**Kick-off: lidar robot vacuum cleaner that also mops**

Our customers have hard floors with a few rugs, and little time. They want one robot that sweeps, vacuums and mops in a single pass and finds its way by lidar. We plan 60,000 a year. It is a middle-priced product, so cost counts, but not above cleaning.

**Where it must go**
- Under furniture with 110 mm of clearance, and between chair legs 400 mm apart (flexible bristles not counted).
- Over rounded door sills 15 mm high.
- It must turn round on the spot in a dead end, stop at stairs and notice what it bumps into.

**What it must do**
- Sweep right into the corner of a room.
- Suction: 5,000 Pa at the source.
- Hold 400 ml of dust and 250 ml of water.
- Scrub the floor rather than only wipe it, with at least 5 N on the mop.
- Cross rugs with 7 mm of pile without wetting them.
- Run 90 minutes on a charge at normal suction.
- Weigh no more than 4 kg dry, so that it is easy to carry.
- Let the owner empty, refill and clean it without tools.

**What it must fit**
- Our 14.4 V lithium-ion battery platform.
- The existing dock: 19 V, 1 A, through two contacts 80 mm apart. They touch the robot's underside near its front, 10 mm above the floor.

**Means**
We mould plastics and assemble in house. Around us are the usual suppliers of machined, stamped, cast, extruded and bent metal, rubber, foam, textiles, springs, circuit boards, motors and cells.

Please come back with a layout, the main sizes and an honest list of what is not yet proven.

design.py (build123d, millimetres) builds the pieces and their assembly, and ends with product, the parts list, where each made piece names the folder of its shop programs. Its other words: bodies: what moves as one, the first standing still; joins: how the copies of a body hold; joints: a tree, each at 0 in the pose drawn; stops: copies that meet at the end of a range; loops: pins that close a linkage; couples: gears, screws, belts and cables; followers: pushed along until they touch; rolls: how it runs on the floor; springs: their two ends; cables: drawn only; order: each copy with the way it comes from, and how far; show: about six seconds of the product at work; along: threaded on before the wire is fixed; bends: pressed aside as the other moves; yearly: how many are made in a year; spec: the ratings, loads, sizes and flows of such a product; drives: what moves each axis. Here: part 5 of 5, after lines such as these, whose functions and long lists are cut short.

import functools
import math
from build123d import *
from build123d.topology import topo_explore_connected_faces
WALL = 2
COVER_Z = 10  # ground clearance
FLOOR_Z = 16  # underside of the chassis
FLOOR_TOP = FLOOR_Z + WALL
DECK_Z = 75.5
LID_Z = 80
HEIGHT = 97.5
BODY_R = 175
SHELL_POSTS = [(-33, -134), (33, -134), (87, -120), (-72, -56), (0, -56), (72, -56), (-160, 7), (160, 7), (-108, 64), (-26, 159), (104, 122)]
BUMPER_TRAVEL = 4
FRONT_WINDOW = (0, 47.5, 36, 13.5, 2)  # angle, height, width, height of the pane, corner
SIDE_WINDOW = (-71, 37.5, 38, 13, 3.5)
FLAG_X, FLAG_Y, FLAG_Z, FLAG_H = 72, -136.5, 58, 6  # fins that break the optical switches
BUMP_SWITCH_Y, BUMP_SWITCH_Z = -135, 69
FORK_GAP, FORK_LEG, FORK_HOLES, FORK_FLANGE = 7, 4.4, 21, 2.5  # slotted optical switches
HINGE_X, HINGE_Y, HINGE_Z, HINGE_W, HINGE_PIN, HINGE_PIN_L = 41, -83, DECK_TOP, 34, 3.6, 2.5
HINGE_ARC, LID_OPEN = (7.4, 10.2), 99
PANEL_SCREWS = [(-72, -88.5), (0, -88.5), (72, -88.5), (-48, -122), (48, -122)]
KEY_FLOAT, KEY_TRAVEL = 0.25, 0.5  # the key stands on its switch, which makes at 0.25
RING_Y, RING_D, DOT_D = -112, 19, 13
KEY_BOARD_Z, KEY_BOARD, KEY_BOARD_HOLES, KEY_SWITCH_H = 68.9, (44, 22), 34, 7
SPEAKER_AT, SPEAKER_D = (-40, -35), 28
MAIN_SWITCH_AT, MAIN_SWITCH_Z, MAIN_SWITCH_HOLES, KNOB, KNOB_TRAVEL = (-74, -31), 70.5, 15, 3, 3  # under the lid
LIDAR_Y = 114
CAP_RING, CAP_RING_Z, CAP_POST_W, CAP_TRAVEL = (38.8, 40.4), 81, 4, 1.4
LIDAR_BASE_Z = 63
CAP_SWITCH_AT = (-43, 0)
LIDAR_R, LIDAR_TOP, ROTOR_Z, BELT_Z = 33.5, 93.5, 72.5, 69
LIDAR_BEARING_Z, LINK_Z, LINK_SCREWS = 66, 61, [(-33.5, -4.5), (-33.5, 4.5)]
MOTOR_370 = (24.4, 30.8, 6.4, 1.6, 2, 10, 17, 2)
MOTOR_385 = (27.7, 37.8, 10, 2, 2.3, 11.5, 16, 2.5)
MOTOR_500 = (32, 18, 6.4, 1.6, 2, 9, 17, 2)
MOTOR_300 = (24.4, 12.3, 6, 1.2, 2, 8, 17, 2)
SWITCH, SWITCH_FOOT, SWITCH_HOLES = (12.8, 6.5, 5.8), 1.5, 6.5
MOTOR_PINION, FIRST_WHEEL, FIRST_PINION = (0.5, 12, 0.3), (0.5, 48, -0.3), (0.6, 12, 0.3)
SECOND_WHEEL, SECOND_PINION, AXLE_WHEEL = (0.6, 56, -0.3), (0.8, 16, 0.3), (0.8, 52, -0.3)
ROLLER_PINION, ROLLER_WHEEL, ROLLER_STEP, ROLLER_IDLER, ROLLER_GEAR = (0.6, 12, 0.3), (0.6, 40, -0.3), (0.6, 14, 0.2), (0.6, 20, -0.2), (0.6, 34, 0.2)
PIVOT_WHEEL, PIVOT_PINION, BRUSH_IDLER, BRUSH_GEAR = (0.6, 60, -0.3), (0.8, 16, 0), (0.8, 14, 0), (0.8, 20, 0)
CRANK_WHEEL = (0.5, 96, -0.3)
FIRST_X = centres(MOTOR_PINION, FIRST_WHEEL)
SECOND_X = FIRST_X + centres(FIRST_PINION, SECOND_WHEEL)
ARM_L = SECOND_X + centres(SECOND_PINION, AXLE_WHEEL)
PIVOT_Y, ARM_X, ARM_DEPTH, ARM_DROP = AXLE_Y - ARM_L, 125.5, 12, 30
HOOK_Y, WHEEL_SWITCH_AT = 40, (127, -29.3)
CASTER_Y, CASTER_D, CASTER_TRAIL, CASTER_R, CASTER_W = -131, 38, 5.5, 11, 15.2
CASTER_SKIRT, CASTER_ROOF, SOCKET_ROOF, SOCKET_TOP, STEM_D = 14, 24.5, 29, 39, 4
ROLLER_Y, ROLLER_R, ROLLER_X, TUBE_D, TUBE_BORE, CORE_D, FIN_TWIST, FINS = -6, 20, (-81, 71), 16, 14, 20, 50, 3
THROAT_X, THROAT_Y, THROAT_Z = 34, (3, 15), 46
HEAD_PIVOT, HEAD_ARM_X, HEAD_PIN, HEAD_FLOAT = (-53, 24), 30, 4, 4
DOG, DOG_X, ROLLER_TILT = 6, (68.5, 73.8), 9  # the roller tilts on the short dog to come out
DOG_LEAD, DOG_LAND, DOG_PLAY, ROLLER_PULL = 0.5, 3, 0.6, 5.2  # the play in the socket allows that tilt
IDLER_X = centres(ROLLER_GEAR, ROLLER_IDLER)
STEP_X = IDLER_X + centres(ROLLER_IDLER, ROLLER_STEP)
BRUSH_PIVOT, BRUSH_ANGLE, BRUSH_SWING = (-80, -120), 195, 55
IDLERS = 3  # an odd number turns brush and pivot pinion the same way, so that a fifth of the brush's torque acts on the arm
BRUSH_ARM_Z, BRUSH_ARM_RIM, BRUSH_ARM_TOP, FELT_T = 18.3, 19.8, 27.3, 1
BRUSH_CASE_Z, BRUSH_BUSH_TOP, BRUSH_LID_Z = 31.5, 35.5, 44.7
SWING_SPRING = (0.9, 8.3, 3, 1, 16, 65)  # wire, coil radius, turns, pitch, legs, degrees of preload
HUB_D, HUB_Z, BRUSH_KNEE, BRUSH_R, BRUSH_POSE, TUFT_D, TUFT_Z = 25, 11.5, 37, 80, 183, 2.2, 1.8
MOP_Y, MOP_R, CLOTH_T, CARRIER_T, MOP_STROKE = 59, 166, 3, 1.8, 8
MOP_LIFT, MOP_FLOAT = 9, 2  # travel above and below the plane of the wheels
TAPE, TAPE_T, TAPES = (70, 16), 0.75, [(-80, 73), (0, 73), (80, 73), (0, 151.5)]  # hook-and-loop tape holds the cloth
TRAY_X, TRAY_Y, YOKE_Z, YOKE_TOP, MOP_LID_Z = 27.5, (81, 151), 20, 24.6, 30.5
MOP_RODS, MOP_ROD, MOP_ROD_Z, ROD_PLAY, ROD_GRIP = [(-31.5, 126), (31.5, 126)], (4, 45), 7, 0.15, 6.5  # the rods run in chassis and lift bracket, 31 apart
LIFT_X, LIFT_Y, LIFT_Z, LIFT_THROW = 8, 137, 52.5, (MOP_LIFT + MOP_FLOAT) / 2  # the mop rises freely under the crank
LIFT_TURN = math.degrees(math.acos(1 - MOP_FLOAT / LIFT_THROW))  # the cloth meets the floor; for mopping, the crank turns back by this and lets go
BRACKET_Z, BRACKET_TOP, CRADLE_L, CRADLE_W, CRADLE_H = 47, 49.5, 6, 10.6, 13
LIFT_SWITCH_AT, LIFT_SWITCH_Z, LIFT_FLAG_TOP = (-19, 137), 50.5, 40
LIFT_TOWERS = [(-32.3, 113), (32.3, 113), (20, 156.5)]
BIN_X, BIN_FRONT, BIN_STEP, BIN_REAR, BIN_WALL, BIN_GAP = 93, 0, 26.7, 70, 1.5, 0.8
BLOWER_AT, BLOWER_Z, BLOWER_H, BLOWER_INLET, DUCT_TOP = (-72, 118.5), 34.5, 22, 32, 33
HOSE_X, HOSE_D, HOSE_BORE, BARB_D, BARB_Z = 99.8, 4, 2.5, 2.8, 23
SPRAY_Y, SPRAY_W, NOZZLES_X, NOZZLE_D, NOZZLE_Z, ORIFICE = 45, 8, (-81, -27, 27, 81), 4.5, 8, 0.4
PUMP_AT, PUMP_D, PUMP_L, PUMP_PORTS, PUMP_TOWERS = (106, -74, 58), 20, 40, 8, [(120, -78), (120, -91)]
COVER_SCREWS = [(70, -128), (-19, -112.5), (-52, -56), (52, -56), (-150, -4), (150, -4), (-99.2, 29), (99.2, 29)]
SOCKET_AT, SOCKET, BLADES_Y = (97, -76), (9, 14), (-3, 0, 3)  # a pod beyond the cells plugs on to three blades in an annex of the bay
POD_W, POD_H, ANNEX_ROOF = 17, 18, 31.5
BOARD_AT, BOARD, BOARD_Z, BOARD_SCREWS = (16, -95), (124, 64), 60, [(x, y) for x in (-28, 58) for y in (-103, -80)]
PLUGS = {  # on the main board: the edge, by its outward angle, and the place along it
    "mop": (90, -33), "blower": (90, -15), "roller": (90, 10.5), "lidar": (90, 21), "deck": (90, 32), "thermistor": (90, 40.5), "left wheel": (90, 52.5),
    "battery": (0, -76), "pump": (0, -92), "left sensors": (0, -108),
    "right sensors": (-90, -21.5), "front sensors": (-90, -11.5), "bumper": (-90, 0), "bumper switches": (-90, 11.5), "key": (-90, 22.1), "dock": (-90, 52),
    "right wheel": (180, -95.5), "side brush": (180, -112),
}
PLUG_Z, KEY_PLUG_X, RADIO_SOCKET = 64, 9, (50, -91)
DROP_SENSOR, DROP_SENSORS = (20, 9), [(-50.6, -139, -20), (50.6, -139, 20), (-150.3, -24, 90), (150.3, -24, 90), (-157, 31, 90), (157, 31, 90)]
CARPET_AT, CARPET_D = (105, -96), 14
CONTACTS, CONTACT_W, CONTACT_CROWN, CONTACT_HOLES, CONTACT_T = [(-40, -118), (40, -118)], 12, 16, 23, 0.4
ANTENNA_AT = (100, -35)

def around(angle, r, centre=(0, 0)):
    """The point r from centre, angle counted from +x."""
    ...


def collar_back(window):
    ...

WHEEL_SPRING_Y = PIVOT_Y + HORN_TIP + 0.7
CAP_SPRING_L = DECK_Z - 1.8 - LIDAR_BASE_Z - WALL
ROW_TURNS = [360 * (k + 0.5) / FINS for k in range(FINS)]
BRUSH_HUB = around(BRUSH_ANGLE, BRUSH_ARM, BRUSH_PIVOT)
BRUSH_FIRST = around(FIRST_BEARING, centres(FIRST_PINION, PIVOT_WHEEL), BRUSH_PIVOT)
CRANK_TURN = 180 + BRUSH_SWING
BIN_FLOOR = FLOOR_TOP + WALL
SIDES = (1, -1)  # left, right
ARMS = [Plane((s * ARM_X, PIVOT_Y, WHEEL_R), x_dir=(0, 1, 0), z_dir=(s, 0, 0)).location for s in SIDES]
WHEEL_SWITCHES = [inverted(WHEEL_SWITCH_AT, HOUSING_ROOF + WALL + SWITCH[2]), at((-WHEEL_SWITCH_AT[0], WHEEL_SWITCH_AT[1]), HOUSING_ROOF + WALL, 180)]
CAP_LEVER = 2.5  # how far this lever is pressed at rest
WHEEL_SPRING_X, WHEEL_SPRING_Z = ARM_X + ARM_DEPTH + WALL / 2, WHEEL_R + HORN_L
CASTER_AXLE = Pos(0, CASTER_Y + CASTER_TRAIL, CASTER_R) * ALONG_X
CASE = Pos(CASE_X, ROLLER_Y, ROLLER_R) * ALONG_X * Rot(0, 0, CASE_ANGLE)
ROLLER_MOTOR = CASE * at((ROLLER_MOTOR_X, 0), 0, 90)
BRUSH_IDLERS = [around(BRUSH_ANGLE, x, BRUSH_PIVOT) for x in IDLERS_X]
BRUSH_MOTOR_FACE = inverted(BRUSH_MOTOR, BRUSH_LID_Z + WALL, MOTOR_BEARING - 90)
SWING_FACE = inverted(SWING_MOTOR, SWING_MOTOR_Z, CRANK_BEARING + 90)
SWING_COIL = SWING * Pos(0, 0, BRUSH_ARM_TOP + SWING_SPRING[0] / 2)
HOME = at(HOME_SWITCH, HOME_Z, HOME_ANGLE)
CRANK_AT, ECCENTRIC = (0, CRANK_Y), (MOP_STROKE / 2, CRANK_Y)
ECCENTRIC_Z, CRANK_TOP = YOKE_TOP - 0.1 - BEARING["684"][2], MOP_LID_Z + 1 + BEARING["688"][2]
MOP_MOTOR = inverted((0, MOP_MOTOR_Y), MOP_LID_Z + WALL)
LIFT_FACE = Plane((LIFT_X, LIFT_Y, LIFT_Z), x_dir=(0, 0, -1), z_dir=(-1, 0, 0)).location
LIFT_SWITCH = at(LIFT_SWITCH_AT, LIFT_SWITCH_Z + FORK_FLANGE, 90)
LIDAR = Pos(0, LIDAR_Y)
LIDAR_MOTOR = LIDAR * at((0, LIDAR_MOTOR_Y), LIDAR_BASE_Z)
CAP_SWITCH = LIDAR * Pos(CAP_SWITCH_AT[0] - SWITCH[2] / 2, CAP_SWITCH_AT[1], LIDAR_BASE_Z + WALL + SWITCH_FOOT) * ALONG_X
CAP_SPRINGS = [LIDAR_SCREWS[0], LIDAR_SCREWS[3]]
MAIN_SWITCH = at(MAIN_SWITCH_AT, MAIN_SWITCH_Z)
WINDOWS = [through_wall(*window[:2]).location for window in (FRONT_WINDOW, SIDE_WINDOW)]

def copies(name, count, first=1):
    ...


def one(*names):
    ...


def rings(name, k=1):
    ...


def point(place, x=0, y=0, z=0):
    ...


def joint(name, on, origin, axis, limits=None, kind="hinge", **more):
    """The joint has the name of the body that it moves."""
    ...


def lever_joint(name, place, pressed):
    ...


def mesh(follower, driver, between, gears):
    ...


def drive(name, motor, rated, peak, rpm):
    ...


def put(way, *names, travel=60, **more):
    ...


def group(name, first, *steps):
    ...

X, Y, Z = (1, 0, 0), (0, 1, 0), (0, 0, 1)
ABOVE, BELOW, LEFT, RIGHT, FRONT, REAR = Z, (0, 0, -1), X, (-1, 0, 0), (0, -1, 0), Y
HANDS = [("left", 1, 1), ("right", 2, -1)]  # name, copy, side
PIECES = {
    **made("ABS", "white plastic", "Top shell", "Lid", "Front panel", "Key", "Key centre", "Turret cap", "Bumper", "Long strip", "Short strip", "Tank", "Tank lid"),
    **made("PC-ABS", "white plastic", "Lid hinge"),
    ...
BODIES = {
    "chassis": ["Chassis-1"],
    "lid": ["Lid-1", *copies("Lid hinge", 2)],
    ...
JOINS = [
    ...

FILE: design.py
    ["Lidar coil-1", "Lidar base-1", "glue"], ["Microswitch-4", "Lidar base-1", "glue"],
    ["Bin lid-1", "Bin-1", "snap"], ["Filter gasket-1", "Bin-1", "glue"], *[[gasket, "Bin well-1", "glue"] for gasket in one("Outlet gasket", "Duct gasket", "Inlet gasket")], ["Blower ring-1", "Duct-1", "glue"],
    ["Tank lid-1", "Tank-1", "weld"], ["Tank plug-1", "Tank lid-1", "press"], ["Vent membrane-1", "Tank lid-1", "glue"], ["Filler gasket-1", "Tank lid-1", "glue"], ["Spray bar lid-1", "Spray bar-1", "weld"], ["Thermistor-1", "Spray bar lid-1", "glue"],
    *[[f"Nozzle seal-{k + 1}", part, "press"] for k in range(len(NOZZLES_X)) for part in (f"Nozzle-{k + 1}", "Spray bar-1")],
    *[[clamp, hose, "clamp"] for clamp, hose in zip(copies("Hose clamp", 6), 2 * ["Suction hose-1"] + 2 * one("Pump hose", "Pressure hose"))],
    ["Suction hose-1", "Tank-1", "press"], ["Suction hose-1", "Pump-1", "press"], ["Pump hose-1", "Pump-1", "press"], ["Pump hose-1", "Drip valve-1", "press"],
    ["Pressure hose-1", "Drip valve-1", "press"], ["Pressure hose-1", "Spray bar lid-1", "press"],
]

JOINTS = [
    joint("lid", "chassis", (0, HINGE_Y, HINGE_Z), X, [0, LID_OPEN], holds_by="hand"),
    joint("bin", "chassis", (0, BIN_STEP, BIN_FLOOR), Z, [0, 70], "slide", comes_out=True, holds_by="hand", after={"lid": LID_OPEN}),
    joint("key", "chassis", (0, RING_Y, LID_Z), BELOW, [-KEY_FLOAT, KEY_TRAVEL], "slide"),  # the switch's dome holds the key up, and its button only touches the light guide
    joint("main switch", "chassis", point(MAIN_SWITCH), X, [-KNOB_TRAVEL, 0], "slide", holds_by=one("Main switch knob", "Main switch")),
    joint("bumper", "chassis", (0, -BODY_R, FRONT_WINDOW[1]), Y, [0, BUMPER_TRAVEL], "slide"),
    joint("turret cap", "chassis", (0, LIDAR_Y, DECK_Z), BELOW, [0, CAP_TRAVEL], "slide"),
    lever_joint("cap lever", CAP_SWITCH, CAP_LEVER),
    joint("lidar", "chassis", (0, LIDAR_Y, BELT_Z), Z),
    joint("lidar motor", "chassis", point(LIDAR_MOTOR), Z),
    joint("caster", "chassis", (0, CASTER_Y, SOCKET_ROOF), Z),
    joint("caster roller", "caster", point(CASTER_AXLE), X),
    joint("head", "chassis", (0, *HEAD_PIVOT), X, [0, HEAD_FLOAT], holds_by="load"),
    joint("roller", "head", point(CASE), X),
    joint("roller idler", "head", point(CASE, IDLER_X, 0, 5), X),
    joint("roller step gear", "head", point(CASE, STEP_X, 0, 5), X),
    joint("roller motor", "head", point(ROLLER_MOTOR), X),
    joint("swing crank", "chassis", point(SWING_FACE), Z, [-CRANK_TURN, 0]),
    joint("brush arm", "chassis", (*BRUSH_PIVOT, BRUSH_CASE_Z), Z, [-BRUSH_SWING, 0]),
    lever_joint("home lever", HOME, 0),
    joint("side brush", "brush arm", (*BRUSH_HUB, BRUSH_ARM_RIM), Z),
    joint("outer idler", "brush arm", (*BRUSH_IDLERS[2], BRUSH_ARM_RIM), Z),
    joint("middle idler", "brush arm", (*BRUSH_IDLERS[1], BRUSH_ARM_RIM), Z),
    joint("inner idler", "brush arm", (*BRUSH_IDLERS[0], BRUSH_ARM_RIM), Z),
    joint("pivot gears", "brush arm", (*BRUSH_PIVOT, BRUSH_CASE_Z), Z),  # they mesh with the case too, so a swing adds to the brush's turn
    joint("brush first gear", "chassis", (*BRUSH_FIRST, BRUSH_LID_Z), Z),
    joint("brush motor", "chassis", point(BRUSH_MOTOR_FACE), Z),
    joint("lift crank", "chassis", point(LIFT_FACE), RIGHT, [-LIFT_TURN, 180 - LIFT_TURN]),
    joint("mop lift", "chassis", (0, MOP_RODS[0][1], MOP_LID_Z), Z, [-MOP_FLOAT, MOP_LIFT], "slide"),
    joint("mop crank", "mop lift", (*CRANK_AT, MOP_LID_Z), Z),
    joint("eccentric ring", "mop crank", (*ECCENTRIC, ECCENTRIC_Z), Z),
    joint("mop motor", "mop lift", point(MOP_MOTOR), Z),
    joint("mop stroke", "mop lift", (*CRANK_AT, YOKE_Z), Y, [-MOP_STROKE / 2, MOP_STROKE / 2], "slide"),
    joint("impeller", "chassis", (*BLOWER_AT, BLOWER_Z + BLOWER_H), Z),
]

COUPLES = [
    {"follows": "lidar motor", "drive": "lidar", "between": ["Lidar pulley-1", "Lidar rotor-1"], "belt": "Belt-1"},
    mesh("roller idler", "roller", one("Roller idler", "Roller gear"), (ROLLER_IDLER, ROLLER_GEAR)),
    mesh("roller step gear", "roller idler", one("Roller step gear", "Roller idler"), (ROLLER_STEP, ROLLER_IDLER)),
    mesh("roller motor", "roller step gear", one("Roller pinion", "Roller step gear"), (ROLLER_PINION, ROLLER_WHEEL)),
    mesh("outer idler", "side brush", ["Brush idler-3", "Brush gear-1"], (BRUSH_IDLER, BRUSH_GEAR)),
    mesh("middle idler", "outer idler", ["Brush idler-2", "Brush idler-3"], (BRUSH_IDLER, BRUSH_IDLER)),
    mesh("inner idler", "middle idler", ["Brush idler-1", "Brush idler-2"], (BRUSH_IDLER, BRUSH_IDLER)),
    mesh("pivot gears", "inner idler", one("Pivot pinion", "Brush idler"), (PIVOT_PINION, BRUSH_IDLER)),
    mesh("brush first gear", "pivot gears", ["First gear-3", "Pivot wheel-1"], (FIRST_PINION, PIVOT_WHEEL)),
    mesh("brush motor", "brush first gear", ["Motor pinion-3", "First gear-3"], (MOTOR_PINION, FIRST_WHEEL)),
    mesh("mop motor", "mop crank", ["Motor pinion-4", "Crank wheel-1"], (MOTOR_PINION, CRANK_WHEEL)),
]

FOLLOWERS = [
    {"joint": "brush arm", "between": one("Brush arm", "Swing crank"), "toward": 1},
    {"joint": "home lever", "between": ["Microswitch lever-3", "Brush arm-1"], "toward": -1},
    {"joint": "mop lift", "between": one("Mop frame lid", "Lift crank"), "toward": -1},
    {"joint": "cap lever", "between": ["Microswitch lever-4", "Turret cap-1"], "toward": -1},
]

STOPS = [
    {"joint": "lid", "at": 0, "between": one("Lid", "Top shell")},
    {"joint": "key", "at": -KEY_FLOAT, "between": one("Key", "Front panel")},
    {"joint": "key", "at": KEY_TRAVEL, "between": one("Key", "Top shell")},
    {"joint": "bumper", "at": 0, "between": one("Long strip", "Chassis")},
    {"joint": "bumper", "at": BUMPER_TRAVEL, "between": one("Long strip", "Chassis")},
    *[{"joint": "main switch", "at": end, "between": one("Main switch knob", "Main switch")} for end in (-KNOB_TRAVEL, 0)],
    {"joint": "mop lift", "at": -MOP_FLOAT, "between": one("Mop frame", "Chassis")},
    {"joint": "mop lift", "at": MOP_LIFT, "between": one("Mop carrier", "Chassis")},
    {"joint": "turret cap", "at": 0, "between": one("Turret cap", "Top shell")},
    {"joint": "turret cap", "at": CAP_TRAVEL, "between": one("Turret cap", "Lidar base")},
    {"joint": "brush arm", "at": 0, "between": one("Brush arm", "Brush case")},
    {"joint": "head", "at": 0, "between": one("Head housing", "Chassis")},
    {"joint": "head", "at": HEAD_FLOAT, "between": one("Head housing", "Bin well")},
]

SPRINGS = [
    *[{"copy": f"Mop spring-{k + 1}", "from": ["mop lift", [*p, MOP_LID_Z]], "to": ["chassis", [*p, BRACKET_Z]]} for k, p in enumerate(MOP_RODS)],
    *[{"copy": f"Cap spring-{k + 1}", "from": ["chassis", point(LIDAR, *p, LIDAR_BASE_Z + WALL)], "to": ["turret cap", point(LIDAR, *p, LIDAR_BASE_Z + WALL + CAP_SPRING_L)]} for k, p in enumerate(CAP_SPRINGS)],
    {"copy": "Swing spring-1", "from": ["brush arm", point(SWING_COIL, SWING_SPRING[4], SWING_SPRING[1])], "to": ["chassis", point(SWING_COIL, -SWING_SPRING[4], SWING_SPRING[1], SWING_SPRING[2] * SWING_SPRING[3])]},
]

DRIVES = [
    drive("roller", one("Roller motor", "Roller motor shaft"), 0.05, 0.3, 1000),
    drive("side brush", one("Brush motor", "Brush motor shaft"), 0.04, 0.2, 230) | {"with": "swing crank"},
    drive("swing crank", one("Swing motor", "Swing motor shaft"), 0.06, 0.22, 30),
    drive("mop crank", one("Mop motor", "Mop motor shaft"), 0.02, 0.09, 900),
    drive("lift crank", one("Lift motor", "Lift motor shaft"), 0.06, 0.22, 30),
    drive("lidar", one("Lidar motor", "Lidar motor shaft"), 0.003, 0.012, 360),
    drive("impeller", one("Blower", "Impeller"), 0.0095, 0.018, 30000),
]

ORDER = [{"put": ["Chassis-1"]}, put(ABOVE, *copies("Drop sensor", 6), "Carpet sensor-1", *copies("Bumper spring", 2)), put(ABOVE, *copies("Washer", 2, 2)), put(ABOVE, *copies("Spring screw", 2)), put(ABOVE, "Microswitch-3", "Microswitch lever-3"), put(ABOVE, *copies("Microswitch screw", 2, 5))]
ORDER += [
    *[group(f"nozzle {k + 1}", [f"Nozzle-{k + 1}"], put(ABOVE, f"Nozzle seal-{k + 1}")) for k in range(len(NOZZLES_X))],
    group("spray bar", ["Spray bar-1"], put(ABOVE, "Spray bar lid-1"), put(ABOVE, "Thermistor-1"), *[put(BELOW, f"@nozzle {k + 1}") for k in range(len(NOZZLES_X))]),
    put(BELOW, "@spray bar"), put(BELOW, *copies("Spray bar screw", 2)),
    group("tank", ["Tank-1"], put(ABOVE, "Tank lid-1"), put(ABOVE, "Tank plug-1", "Vent membrane-1", "Filler gasket-1")),
    put(ABOVE, "@tank", travel=70), put(BELOW, *copies("Tank screw", 3)), put(ABOVE, "Pump-1"), put(ABOVE, *copies("Pump screw", 2)),
]
HOUSING_STEPS = []

for hand, k, side in HANDS:
    out, inward, cover, housing = (side, 0, 0), (-side, 0, 0), f"{hand.title()} arm cover-1", f"{hand.title()} housing-1"
    arm, pins, screws, motor_pair = f"Wheel arm-{k}", copies("Arm pin", 2, 2 * k - 1), copies("Arm screw", 3, 3 * k - 2), [f"Wheel motor-{k}", f"Wheel motor shaft-{k}"]
    fixings, (inner, outer), place = copies("Wheel motor screw", 2, 2 * k - 1), rings("Axle", k), ARMS[k - 1]
    BODIES |= {
        f"{hand} arm": [arm, cover, outer, motor_pair[0], *pins, *screws, *fixings],
        f"{hand} wheel": [f"Axle gear-{k}", inner, f"Wheel-{k}", f"Tyre-{k}", f"Wheel screw-{k}"],
        f"{hand} second gear": [f"Second gear-{k}"],
        f"{hand} first gear": [f"First gear-{k}"],
        f"{hand} motor": [motor_pair[1], f"Motor pinion-{k}"],
        f"{hand} lever": [f"Microswitch lever-{k}"],
    }
    JOINS += [*[[pin, arm, "press"] for pin in pins], [outer, arm, "glue"], [inner, f"Axle gear-{k}", "press"], [f"Motor pinion-{k}", motor_pair[1], "press"], [f"Tyre-{k}", f"Wheel-{k}", "overmould"]]
    JOINTS += [
        joint(f"{hand} arm", "chassis", point(place), X, [-ARM_DROP, 0], lifted=True),
        *[joint(f"{hand} {name}", f"{hand} arm", point(place, x), X) for name, x in (("wheel", ARM_L), ("second gear", SECOND_X), ("first gear", FIRST_X), ("motor", 0))],
        lever_joint(f"{hand} lever", WHEEL_SWITCHES[k - 1], 0),
    ]
    COUPLES += [
        mesh(f"{hand} second gear", f"{hand} wheel", [f"Second gear-{k}", f"Axle gear-{k}"], (SECOND_PINION, AXLE_WHEEL)),
        mesh(f"{hand} first gear", f"{hand} second gear", [f"First gear-{k}", f"Second gear-{k}"], (FIRST_PINION, SECOND_WHEEL)),
        mesh(f"{hand} motor", f"{hand} first gear", [f"Motor pinion-{k}", f"First gear-{k}"], (MOTOR_PINION, FIRST_WHEEL)),
    ]
    FOLLOWERS.append({"joint": f"{hand} lever", "between": [f"Microswitch lever-{k}", cover], "toward": -1})
    STOPS += [{"joint": f"{hand} arm", "at": 0, "between": [arm, housing]}, {"joint": f"{hand} arm", "at": -ARM_DROP, "between": [cover, housing]}]
    SPRINGS.append({"copy": f"Wheel spring-{k}", "from": [f"{hand} arm", [side * WHEEL_SPRING_X, WHEEL_SPRING_Y, WHEEL_SPRING_Z]], "to": ["chassis", [side * WHEEL_SPRING_X, HOOK_Y, WHEEL_SPRING_Z]]})
    DRIVES.append(drive(f"{hand} wheel", motor_pair, 0.3, 0.6, 80))
    ORDER += [
        group(f"{hand} wheel", [f"Wheel-{k}"], put(inward, f"Tyre-{k}")),
        group(f"{hand} arm", [arm], put(out, *pins), put(inward, inner, outer), put(inward, *motor_pair), put(out, *fixings), put(out, f"Motor pinion-{k}"), put(out, f"Axle gear-{k}"), put(out, f"First gear-{k}"),
              put(out, f"Second gear-{k}"), put(out, cover), put(out, *screws), put(inward, f"@{hand} wheel"), put(inward, f"Wheel screw-{k}")),
        put(ABOVE, f"@{hand} arm", travel=90),
    ]
    HOUSING_STEPS += [
        put(ABOVE, housing, travel=70), put(BELOW, *copies("Housing screw", 3, 3 * k - 2)),
        put(ABOVE, f"Microswitch-{k}", f"Microswitch lever-{k}"), put(ABOVE, *copies("Microswitch screw", 2, 2 * k - 1)), put(ABOVE, f"Wheel spring-{k}"),
    ]

# Tyres, roller fins and side brush are moulded round their cores, not slid on to them
ORDER += [
    # The water line is clamped while its nipples stand free, before wheel housings, head and bin well
    group("pressure line", ["Drip valve-1"], put(FRONT, "Pump hose-1"), put(REAR, "Pressure hose-1")),
    put(ABOVE, "@pressure line"), put(ABOVE, "Suction hose-1"),
    {"put": copies("Hose clamp", 6), "in_place": "opened"},  # they wait on the hoses and slide over the nipples
    *HOUSING_STEPS,

    group("caster", ["Caster fork-1"], put(BELOW, "Caster stem-1"), put(BELOW, "Caster roller-1"), put(LEFT, "Caster axle-1")),
    put(BELOW, "@caster"), put(RIGHT, "Caster clip-1", travel=12),

    group("roller", ["Roller tube-1"], put(LEFT, "Roller fins-1", travel=160), *[put((0, *around(turn + FIN_TWIST / 2, 1)), f"Bristle row-{k + 1}") for k, turn in enumerate(ROW_TURNS)],
          put(LEFT, "Drive plug-1"), put(RIGHT, "Idle plug-1"), put(RIGHT, *rings("Roller")), put(RIGHT, "End cap-1")),
    group("roller drive", ["Roller case-1"], put(LEFT, "Roller idler pin-1", "Roller step pin-1"), put(RIGHT, "Roller motor-1", "Roller motor shaft-1"), put(LEFT, *copies("Roller motor screw", 2)),
          *[put(LEFT, part) for part in one("Roller pinion", "Roller gear", "Roller idler", "Roller step gear", "Roller case cover")], put(LEFT, *copies("Roller cover screw", 3))),
    group("guard", ["Roller guard-1"], put(BELOW, "Guard lip-1")),
    group("head", ["Head housing-1"], put(LEFT, "@roller drive"), put(LEFT, *copies("Roller case screw", 2)), put(ABOVE, "Throat boot-1")),
    put(ABOVE, "@head", travel=80), put(ABOVE, *copies("Pivot cap", 2)), put(ABOVE, *copies("Pivot cap screw", 4)),

    group("brush arm", ["Brush arm-1"], put(BELOW, *copies("Brush idler pin", IDLERS), "Brush gear pin-1"), *[put(BELOW, part) for part in ("Pivot pinion-1", *copies("Brush idler", IDLERS), "Brush gear-1", "Brush arm cover-1")],
          put(BELOW, *copies("Brush arm screw", 2)), put(BELOW, "Felt washer-1"), put(ABOVE, "Swing spring-1")),
    group("brush motor", ["Brush case lid-1"], put(ABOVE, "Brush motor-1", "Brush motor shaft-1"), put(BELOW, *copies("Brush motor screw", 2)), put(BELOW, "Motor pinion-3")),
    group("brush unit", ["Brush case-1"], put(ABOVE, "Brush case pin-1"), put(ABOVE, "Swing motor-1", "Swing motor shaft-1"), put(BELOW, *copies("Swing motor screw", 2)), put(BELOW, "Swing crank-1"), put(BELOW, "@brush arm"),
          *[put(ABOVE, part) for part in ("Pivot wheel-1", "Pivot screw-1", "First gear-3", "@brush motor")], put(ABOVE, *copies("Brush lid screw", 3))),
    put(ABOVE, "@brush unit"), put(ABOVE, *copies("Brush case screw", 3)),

    group("lift", ["Lift bracket-1"], put(LEFT, "Lift motor-1", "Lift motor shaft-1"), put(RIGHT, *copies("Lift motor screw", 2)), {"put": ["Lift crank-1"], "path": [[-7.5, 0, 0], [0, 0, 25]]},
          put(ABOVE, "Lift switch-1"), put(ABOVE, *copies("Lift switch screw", 2))),
    group("mop gearing", ["Mop frame lid-1"], put(ABOVE, *rings("Crank")), put(ABOVE, "Mop motor-1", "Mop motor shaft-1"), put(BELOW, *copies("Mop motor screw", 2)), put(BELOW, "Motor pinion-4"),
          put(BELOW, "Crank wheel-1"), put(ABOVE, "Washer-1"), put(ABOVE, "Crank screw-1"), put(BELOW, *rings("Eccentric"))),
    group("mop drive", ["Mop frame-1"], put(ABOVE, "Yoke-1"), put(ABOVE, "@mop gearing"), put(ABOVE, *copies("Mop lid screw", 4)),
          {"put": ["@lift"], "path": [[4.5, 0, 0], [0, 0, 40]]}, put(RIGHT, "Mop spring-1"), put(LEFT, "Mop spring-2"), put(BELOW, *copies("Mop rod", 2))),
    put(ABOVE, "@mop drive", travel=70), put(ABOVE, *copies("Bracket screw", len(LIFT_TOWERS))),

    group("well", ["Bin well-1"], put(ABOVE, "Inlet gasket-1", "Outlet gasket-1"), put(REAR, "Duct gasket-1")),
    put(ABOVE, "Duct seal-1"), put(ABOVE, "@well", travel=70), put(ABOVE, "Duct-1"), put(BELOW, *copies("Duct screw", 2)), put(ABOVE, "Blower ring-1"),
    put(ABOVE, "Blower-1", "Impeller-1"), put(ABOVE, *copies("Blower screw", 3)), put(ABOVE, "Muffler-1"), put(ABOVE, "Exhaust seal-1"),
    put(BELOW, "Battery socket-1"),
    put(BELOW, *copies("Contact", 2)), put(BELOW, *copies("Contact screw", 4)),
    put(ABOVE, "Main board-1"), put(ABOVE, *copies("Board screw", 4)),
    group("bin lid", ["Bin lid-1"], put(BELOW, "Bin seal-1")),
    group("bin", ["Bin-1"], put(ABOVE, "Filter gasket-1"), put(ABOVE, "Filter-1"), put(ABOVE, "@bin lid")),
    put(ABOVE, "@bin", travel=70),

    group("lidar head", ["Lidar rotor-1"], put(ABOVE, "Ranging module-1"), put(ABOVE, *copies("Ranger screw", 2)), put(ABOVE, "Lidar hood-1"), put(ABOVE, *copies("Hood screw", 2))),
    group("lidar", ["Lidar base-1"], put(ABOVE, "Lidar coil-1"), put(BELOW, "Lidar link-1"), put(BELOW, *copies("Link screw", 2)), put(ABOVE, "Microswitch-4", "Microswitch lever-4"), put(BELOW, "Lidar motor-1", "Lidar motor shaft-1"),
          put(ABOVE, *copies("Lidar motor screw", 2)), put(ABOVE, "Lidar pulley-1"), put(ABOVE, *rings("Lidar")), put(ABOVE, "@lidar head"), {"put": ["Belt-1"], "in_place": "wound"}),
    group("key board", ["Key board-1"], put(ABOVE, "Key switch-1", "Key switch button-1")),
    group("key", ["Key-1"], put(BELOW, "Light guide-1"), put(ABOVE, "Key centre-1")),
    group("lid", ["Lid-1"], put(BELOW, *copies("Lid hinge", 2))),
    group("top", ["Top shell-1"], put(BELOW, "Turret cap-1", travel=90), put(BELOW, *copies("Cap spring", 2)), put(BELOW, "@lidar", travel=90), put(BELOW, *copies("Lidar screw", 4)),
          put(BELOW, "@key board"), put(BELOW, *copies("Key board screw", 2)), put(BELOW, "Speaker-1", "Antenna-1", *copies("Bumper switch", 2)), put(BELOW, *copies("Switch screw", 4)),
          put(BELOW, "Main switch-1", "Main switch knob-1"), put(BELOW, *copies("Main switch screw", 2)),
          put(ABOVE, "@lid"), put(ABOVE, "@key"), put(ABOVE, "Front panel-1"), put(BELOW, *copies("Panel screw", len(PANEL_SCREWS)))),
    put(ABOVE, "@top", travel=90), put(BELOW, *copies("Shell screw", len(SHELL_POSTS)), travel=80),

    group("bumper", ["Bumper-1"], put(REAR, "Front window-1"), put(LEFT, "Side window-1"), put(REAR, "Front sensor-1"), put(LEFT, "Wall sensor-1")),
    put(FRONT, "@bumper", travel=190), put(BELOW, "Long strip-1", "Short strip-1"), put(BELOW, *copies("Strip screw", 6)),
    put(BELOW, "Battery pad-1"), put(BELOW, "Battery-1"), put(BELOW, "Bottom cover-1"), put(BELOW, *copies("Cover screw", len(COVER_SCREWS))),
    # Roller, guard and cloth go in last, as the owner changes them
    {"put": ["@roller"], "turn": {"at": [ROLLER_X[1] + WALL - DOG_LEAD - DOG_LAND / 2, ROLLER_Y, ROLLER_R], "axis": Y, "angle": -ROLLER_TILT}, "path": [[-ROLLER_PULL, 0, -ROLLER_PULL * math.tan(math.radians(ROLLER_TILT))], [0, 0, -60]]},
    put(BELOW, "@guard"),
    group("carrier", ["Mop carrier-1"], put(BELOW, *copies("Hook tape", len(TAPES)))),
    group("cloth", ["Cloth-1"], put(ABOVE, *copies("Loop tape", len(TAPES)))),
    put(BELOW, "@carrier"), put(BELOW, *copies("Carrier screw", 4)), put(BELOW, "@cloth"),
    group("side brush", ["Side brush-1"], *[put((*around(BRUSH_POSE + 120 * k, 1), 0), f"Tuft-{k + 1}") for k in range(3)]),
    put(BELOW, "@side brush"), put(BELOW, "Brush screw-1"),
]


def plug_place(name):
    """Where a plug of the main board meets its edge."""
    way, along = PLUGS[name]
    x, y = around(way, BOARD[way % 180 // 90] / 2, BOARD_AT)
    return (along, y) if way % 180 else (x, along)


def cable(d, colour, *corners, end="chassis"):
    """A cable round its corners, bent to more than three diameters; its last point lies on the body named."""
    corners = [Vector(c) for c in corners]
    ways = [(b - a).normalized() for a, b in zip(corners, corners[1:])]
    through = [(corners[0], ways[0])]
    for corner, before, after in zip(corners[1:], ways, ways[1:]):
        reach = max(3.2 * d * math.tan(math.radians(before.get_angle(after)) / 2), 1.5)
        through += [(corner - before * reach, before), (corner + after * reach, after)]
    listed = lambda v: [round(n, 2) for n in v]
    return {"d": d, "finish": f"{colour} plastic", "through": [["chassis", listed(p), listed(way)] for p, way in through] + [[end, listed(corners[-1]), listed(ways[-1])]]}


def loom(d, colours, *corners, tips=None, **end):
    """Up to three cores side by side, which may part at the last corner, each to its terminal."""
    colours = colours.split()
    ways = [Vector(way) for way in (X, Y, Z)[:len(colours)]]
    shifts = [(way - sum(ways, Vector()) / len(ways)) * d for way in ways]
    return [cable(d, colour, *[Vector(c) + shift for c in corners], *(tips[k:k + 1] if tips else []), **end) for k, (colour, shift) in enumerate(zip(colours, shifts))]


def lead(plug, straight, d, colours, *corners, **more):
    """A loom that leaves a plug of the main board straight."""
    start = plug_place(plug)
    return loom(d, colours, (*start, PLUG_Z), (*around(PLUGS[plug][0], straight, start), PLUG_Z), *corners, **more)


def terminals(face, motor):
    return [point(face, s * motor[0] / 3, 0, -motor[1] - 2) for s in SIDES]


def switch_tags(place, opens=False):
    """The common tag, and the one that closes or opens as the lever is pressed."""
    return [point(place, x, -5, SWITCH[2] / 2) for x in (-5.08, 5.08 if opens else 0)]


def down_to(sensor, z):
    return (*sensor[:2], z), (*sensor[:2], FLOOR_TOP + 5.4)


AISLE = -99.2  # between the bin well and the right wheel housing
TAIL_X = ARM_X - MOTOR_370[1] - 1.8  # the wheel motors' encoder boards
LINK_LEAD_Z = LINK_Z - 0.6
RIGHT_WAY = [(-46, -144, PLUG_Z), (-62, -139, 52), (-104, -124, 52), (-124, -107, 52), (-139, -82, 52)]
LEFT_WAY = [(94, -108, 71), (121, -103, 71), (146, -66, 61), (149, -48, 58)]
PACK_WAY = [(SOCKET_AT[0], ANNEX_ROOF + 4.5), (SOCKET_AT[0], 42), (94, 48), (94, PLUG_Z), (plug_place("battery")[0], PLUG_Z)]
DECK_LOOP = [(PLUGS["deck"][1], -12, 68), (-60, -12, 68)]
TO_DOCK = [(52, -120, 47), (52, -137, 51), (52, -137, PLUG_Z), (*plug_place("dock"), PLUG_Z)]

# Rails
#   dock 19 V 1 A: two contacts, plug "dock", fuse, diode and a charger chip that works without the controller: 0.9 A up to 16.8 V into the battery rail, also with the pack cut off
#   battery 14.4 V, 3 A running and 7.5 A at most: plug "battery" with the pack's thermistor, 10 A fuse, load switch; feeds all motor stages
#   the load switch closes when the main switch (plug "deck") is on and the key, the dock or the controller calls; open, it leaves no load on the pack
#   5 V 2 A from a step-down converter: lidar, amplifier, key lamps; 3.3 V 0.8 A from a regulator: controller, Linux module, encoders, sensors
# Motors, each by its own lead
#   wheels, 1.3 A: one DRV8871 bridge each; encoder and lift-off switch go to the controller by the same plug
#   swing and lift, 0.2 A: one DRV8871 bridge each; home switch in plug "side brush", encoder and lift switch in plug "mop"
#   roller: a DRV8870 bridge that limits at 3.3 A, on a 10 A plug; side brush and mop 1.2 A, pump 0.2 A, lidar motor 0.4 A: low-side MOSFETs with freewheel diodes
#   roller, side brush and mop each have a shunt by which the controller finds a jam; they and the pump each have a resettable fuse
#   blower 2.8 A: its own fuse and driver, with speed command and tacho line
# Sensors go to the processors by the plugs "bumper", "bumper switches", "front sensors", "left sensors", "right sensors", "thermistor" and "lidar".
# There are no brakes and no emergency stop: the key, a wheel that stays dropped or a silent lidar turns all stages off, and the main switch cuts the pack off.
CABLES = [
    *[cable(1.8, colour, *[(x, SOCKET_AT[1] + y, z) for x, z in PACK_WAY]) for colour, y in zip(("red", "yellow", "black"), BLADES_Y)],
    *[cable(1.5, colour, (*p, COVER_Z + CONTACT_T), (*p, 47), *TO_DOCK) for colour, p in zip(("black", "red"), CONTACTS)],
    *lead("left wheel", 16, 1.2, "red black grey", (TAIL_X, -47, PLUG_Z), (TAIL_X, -47, 45), end="left arm"),
    *lead("right wheel", 10, 1.2, "red black grey", (-60, -74, 60), (-TAIL_X, -70, PLUG_Z), (-TAIL_X, -47, PLUG_Z), (-TAIL_X, -47, 45), end="right arm"),
    *lead("left wheel", 13, 0.8, "white black", (60, -47, 68), (112, -47, 68), (112, -18, 65), tips=switch_tags(WHEEL_SWITCHES[0], opens=True)),
    *lead("right wheel", 8, 0.8, "white black", (-58, -76, 61), (-80, -74, PLUG_Z), (-112, -72, PLUG_Z), (-112, -18, 65), tips=switch_tags(WHEEL_SWITCHES[1], opens=True)),
    *lead("roller", 10, 1.4, "red black", (24, -32, 55), tips=terminals(ROLLER_MOTOR, MOTOR_385), end="head"),
    *lead("side brush", 8, 1.1, "red black", (-74, -106, 70), tips=terminals(BRUSH_MOTOR_FACE, MOTOR_500)),
    *lead("side brush", 8, 0.8, "blue yellow", point(SWING_FACE, z=-33), tips=[point(SWING_FACE, s * 4, 0, -25.8) for s in SIDES]),
    *lead("side brush", 9, 0.8, "white black", (-55, -112, 52), (-50, -112, 42), (-50, -112, 28), tips=switch_tags(HOME)),
    *lead("mop", 17, 1.1, "red black", (AISLE, -46, 63), (AISLE, 84, 63), (-42, 86, 59), (-24, 86, 56), tips=terminals(MOP_MOTOR, MOTOR_500), end="mop lift"),
    *lead("mop", 20, 1, "blue yellow grey", (AISLE, -43, 60.3), (AISLE, 76, 60.3), (39.3, 76, 60.3), (39.3, 125, 60.3), (LIFT_X + 26.5, LIFT_Y - 4.7, LIFT_Z + 4)),
    *lead("mop", 20, 1.5, "grey", (AISLE, -43, 60.3), (AISLE, 76, 60.3), (-42, 78, 60.3), (-24, 112, 56), (LIFT_SWITCH_AT[0], LIFT_Y - 7, 58), point(LIFT_SWITCH)),
    *lead("blower", 16, 1.3, "red black grey", (-66, -46, 68), (AISLE, -46, 70), (AISLE, 96, 70), (AISLE, BLOWER_AT[1], 59), (BLOWER_AT[0] - 14.6, BLOWER_AT[1], 59)),
    *lead("lidar", 23, 1, "red black grey", (AISLE, -40, 66.3), (AISLE, 92, 66.3), (-60, 92, LINK_LEAD_Z), (-22, 92, LINK_LEAD_Z), (-22, LIDAR_Y - 7.7, LINK_LEAD_Z)),
    *loom(0.8, "red black", (-19, LIDAR_Y + 7.7, LINK_LEAD_Z), (-19, 132, LINK_LEAD_Z), (-16, 154, 59), (-16, 154, 46), tips=terminals(LIDAR_MOTOR, MOTOR_300)),
    *loom(0.8, "white black", (-36.7, LIDAR_Y - 2.5, LINK_LEAD_Z), (CAP_SWITCH_AT[0], LIDAR_Y - 2.5, 58), tips=switch_tags(CAP_SWITCH)),
    *lead("pump", 8, 1, "red black", (86, -110, PUMP_AT[2]), (PUMP_AT[0] - PUMP_D / 2 + 0.3, -110, PUMP_AT[2])),
    *lead("thermistor", 26, 0.8, "white black", (-20, -42, 57), (AISLE, -42, 57), (-HOSE_X, SPRAY_Y, 57), (-HOSE_X, SPRAY_Y, FLOOR_Z + 8)),
    *lead("deck", 19, 0.8, "red black", *DECK_LOOP, (-60, -44, 68), (SPEAKER_AT[0], -44, 66), (SPEAKER_AT[0], -44, DECK_Z - 3.1)),
    *lead("deck", 19, 0.8, "blue yellow", *DECK_LOOP, (-88, -12, 60), (-88, MAIN_SWITCH_AT[1], 57), (*MAIN_SWITCH_AT, 57), tips=[point(MAIN_SWITCH, x, 0, -8.2) for x in (0, 3)]),
    *lead("key", 24, 0.8, "red black grey", (-45, -151, 70), (-45, -143, 72.5), (KEY_PLUG_X, -143, 72.5), (KEY_PLUG_X, RING_Y - KEY_BOARD[1] / 2, 72.5)),
    *lead("bumper", 17, 2.5, "grey", (45, -144, 60), (45, -144, 42), (0, -146, FRONT_WINDOW[1]), point(WINDOWS[0], 0, 0, collar_back(FRONT_WINDOW) - 5.4), end="bumper"),
    *[core for x, y, _ in DROP_SENSORS[:2] for core in lead("front sensors", 17, 1.5, "grey", (x, -143, PLUG_Z), *down_to((x, y), 40))],
    *[core for s in SIDES for core in lead("bumper switches", 21, 1.5, "white", (-s * 30, -148, 62), (-s * 30, -148, 51), (s * 46, -148, 51), (s * 55, BUMP_SWITCH_Y, 62), (s * (FLAG_X - FORK_GAP / 2 - FORK_LEG), BUMP_SWITCH_Y, 62))],
    *lead("right sensors", 17, 2, "grey", *RIGHT_WAY, (-149, -50, 56), *down_to(DROP_SENSORS[2], 56)),
    *lead("right sensors", 17, 2, "grey", *RIGHT_WAY, (-149, -50, 59), (-149, 15, 59), *down_to(DROP_SENSORS[4], 52)),
    *lead("bumper", 17, 2, "white", *RIGHT_WAY, (-150.5, -60, 54), point(WINDOWS[1], 0, 2, collar_back(SIDE_WINDOW) - 3.3), end="bumper"),
    *lead("left sensors", 6, 2, "grey", *LEFT_WAY, *down_to(DROP_SENSORS[3], 56)),
    *lead("left sensors", 6, 2, "grey", *LEFT_WAY, (149, 15, 59), *down_to(DROP_SENSORS[5], 52)),
    *lead("left sensors", 9, 2, "white", (87, -112, 42), (102, -110, 38), (*CARPET_AT, 36), (*CARPET_AT, FLOOR_TOP + 5)),
    cable(1.1, "black", (*RADIO_SOCKET, 65), (36, -100, 71), (36, -112, 73), (112, -108, 73.5), (124, -70, 73.5), (ANTENNA_AT[0], -66, 74), (ANTENNA_AT[0], ANTENNA_AT[1] - 15, DECK_Z - 0.6)),
]

product = {
    "name": "Lidar vacuum and mopping robot",
    "yearly": 60000,
    "pieces": PIECES,
    "bodies": BODIES,
    "joins": JOINS,
    "joints": JOINTS,
    "stops": STOPS,
    "loops": [{"between": ["mop stroke", "eccentric ring"], "type": "slot", "along": X, "at": [*ECCENTRIC, ECCENTRIC_Z + 2], "axis": Z}],
    "couples": COUPLES,
    "followers": FOLLOWERS,
    "springs": SPRINGS,
    "bends": [*[[leaf, "Long strip-1"] for leaf in copies("Bumper spring", 2)], ["Throat boot-1", "Bin well-1"]],  # the boot folds under the well as the head rises
    "rolls": {"along": FRONT, "wheels": [["left wheel", "Tyre-1"], ["right wheel", "Tyre-2"], ["caster roller", "Caster roller-1"]]},
    "drives": DRIVES,
    "cables": CABLES,
    "order": ORDER,
    "show": [
        {"move": {"key": KEY_TRAVEL}, "seconds": 0.3},
        {"move": {"key": 0, "lidar": 180}, "light": True, "seconds": 0.5},
        {"move": {"roll": 250, "lidar": 900, "side brush": 720, "roller": 1080, "mop crank": 1440, "impeller": 2160}, "seconds": 2.5, "steady": True},
        {"move": {"roll": 330, "lidar": 1260, "side brush": 1080, "roller": 1440, "swing crank": -CRANK_TURN, "lift crank": 180 - LIFT_TURN, "bumper": BUMPER_TRAVEL}, "seconds": 1.5},
        {"move": {"roll": 250, "lidar": 1620, "side brush": 1440, "swing crank": 0, "lift crank": 0, "bumper": 0}, "seconds": 1.2},
        {"move": {"lid": LID_OPEN}, "seconds": 1},
    ],
    "spec": {"size": [2 * BODY_R, 2 * BODY_R, HEIGHT], "grams": 3300, "volts": 14.4,  # the size is the body's, without the side brush
             "flows": [{"of": "air", "bar": 0.05, "in": [0, sum(THROAT_Y) / 2, THROAT_Z], "out": [*BLOWER_AT, DUCT_TOP], "bore": 8}]},
}
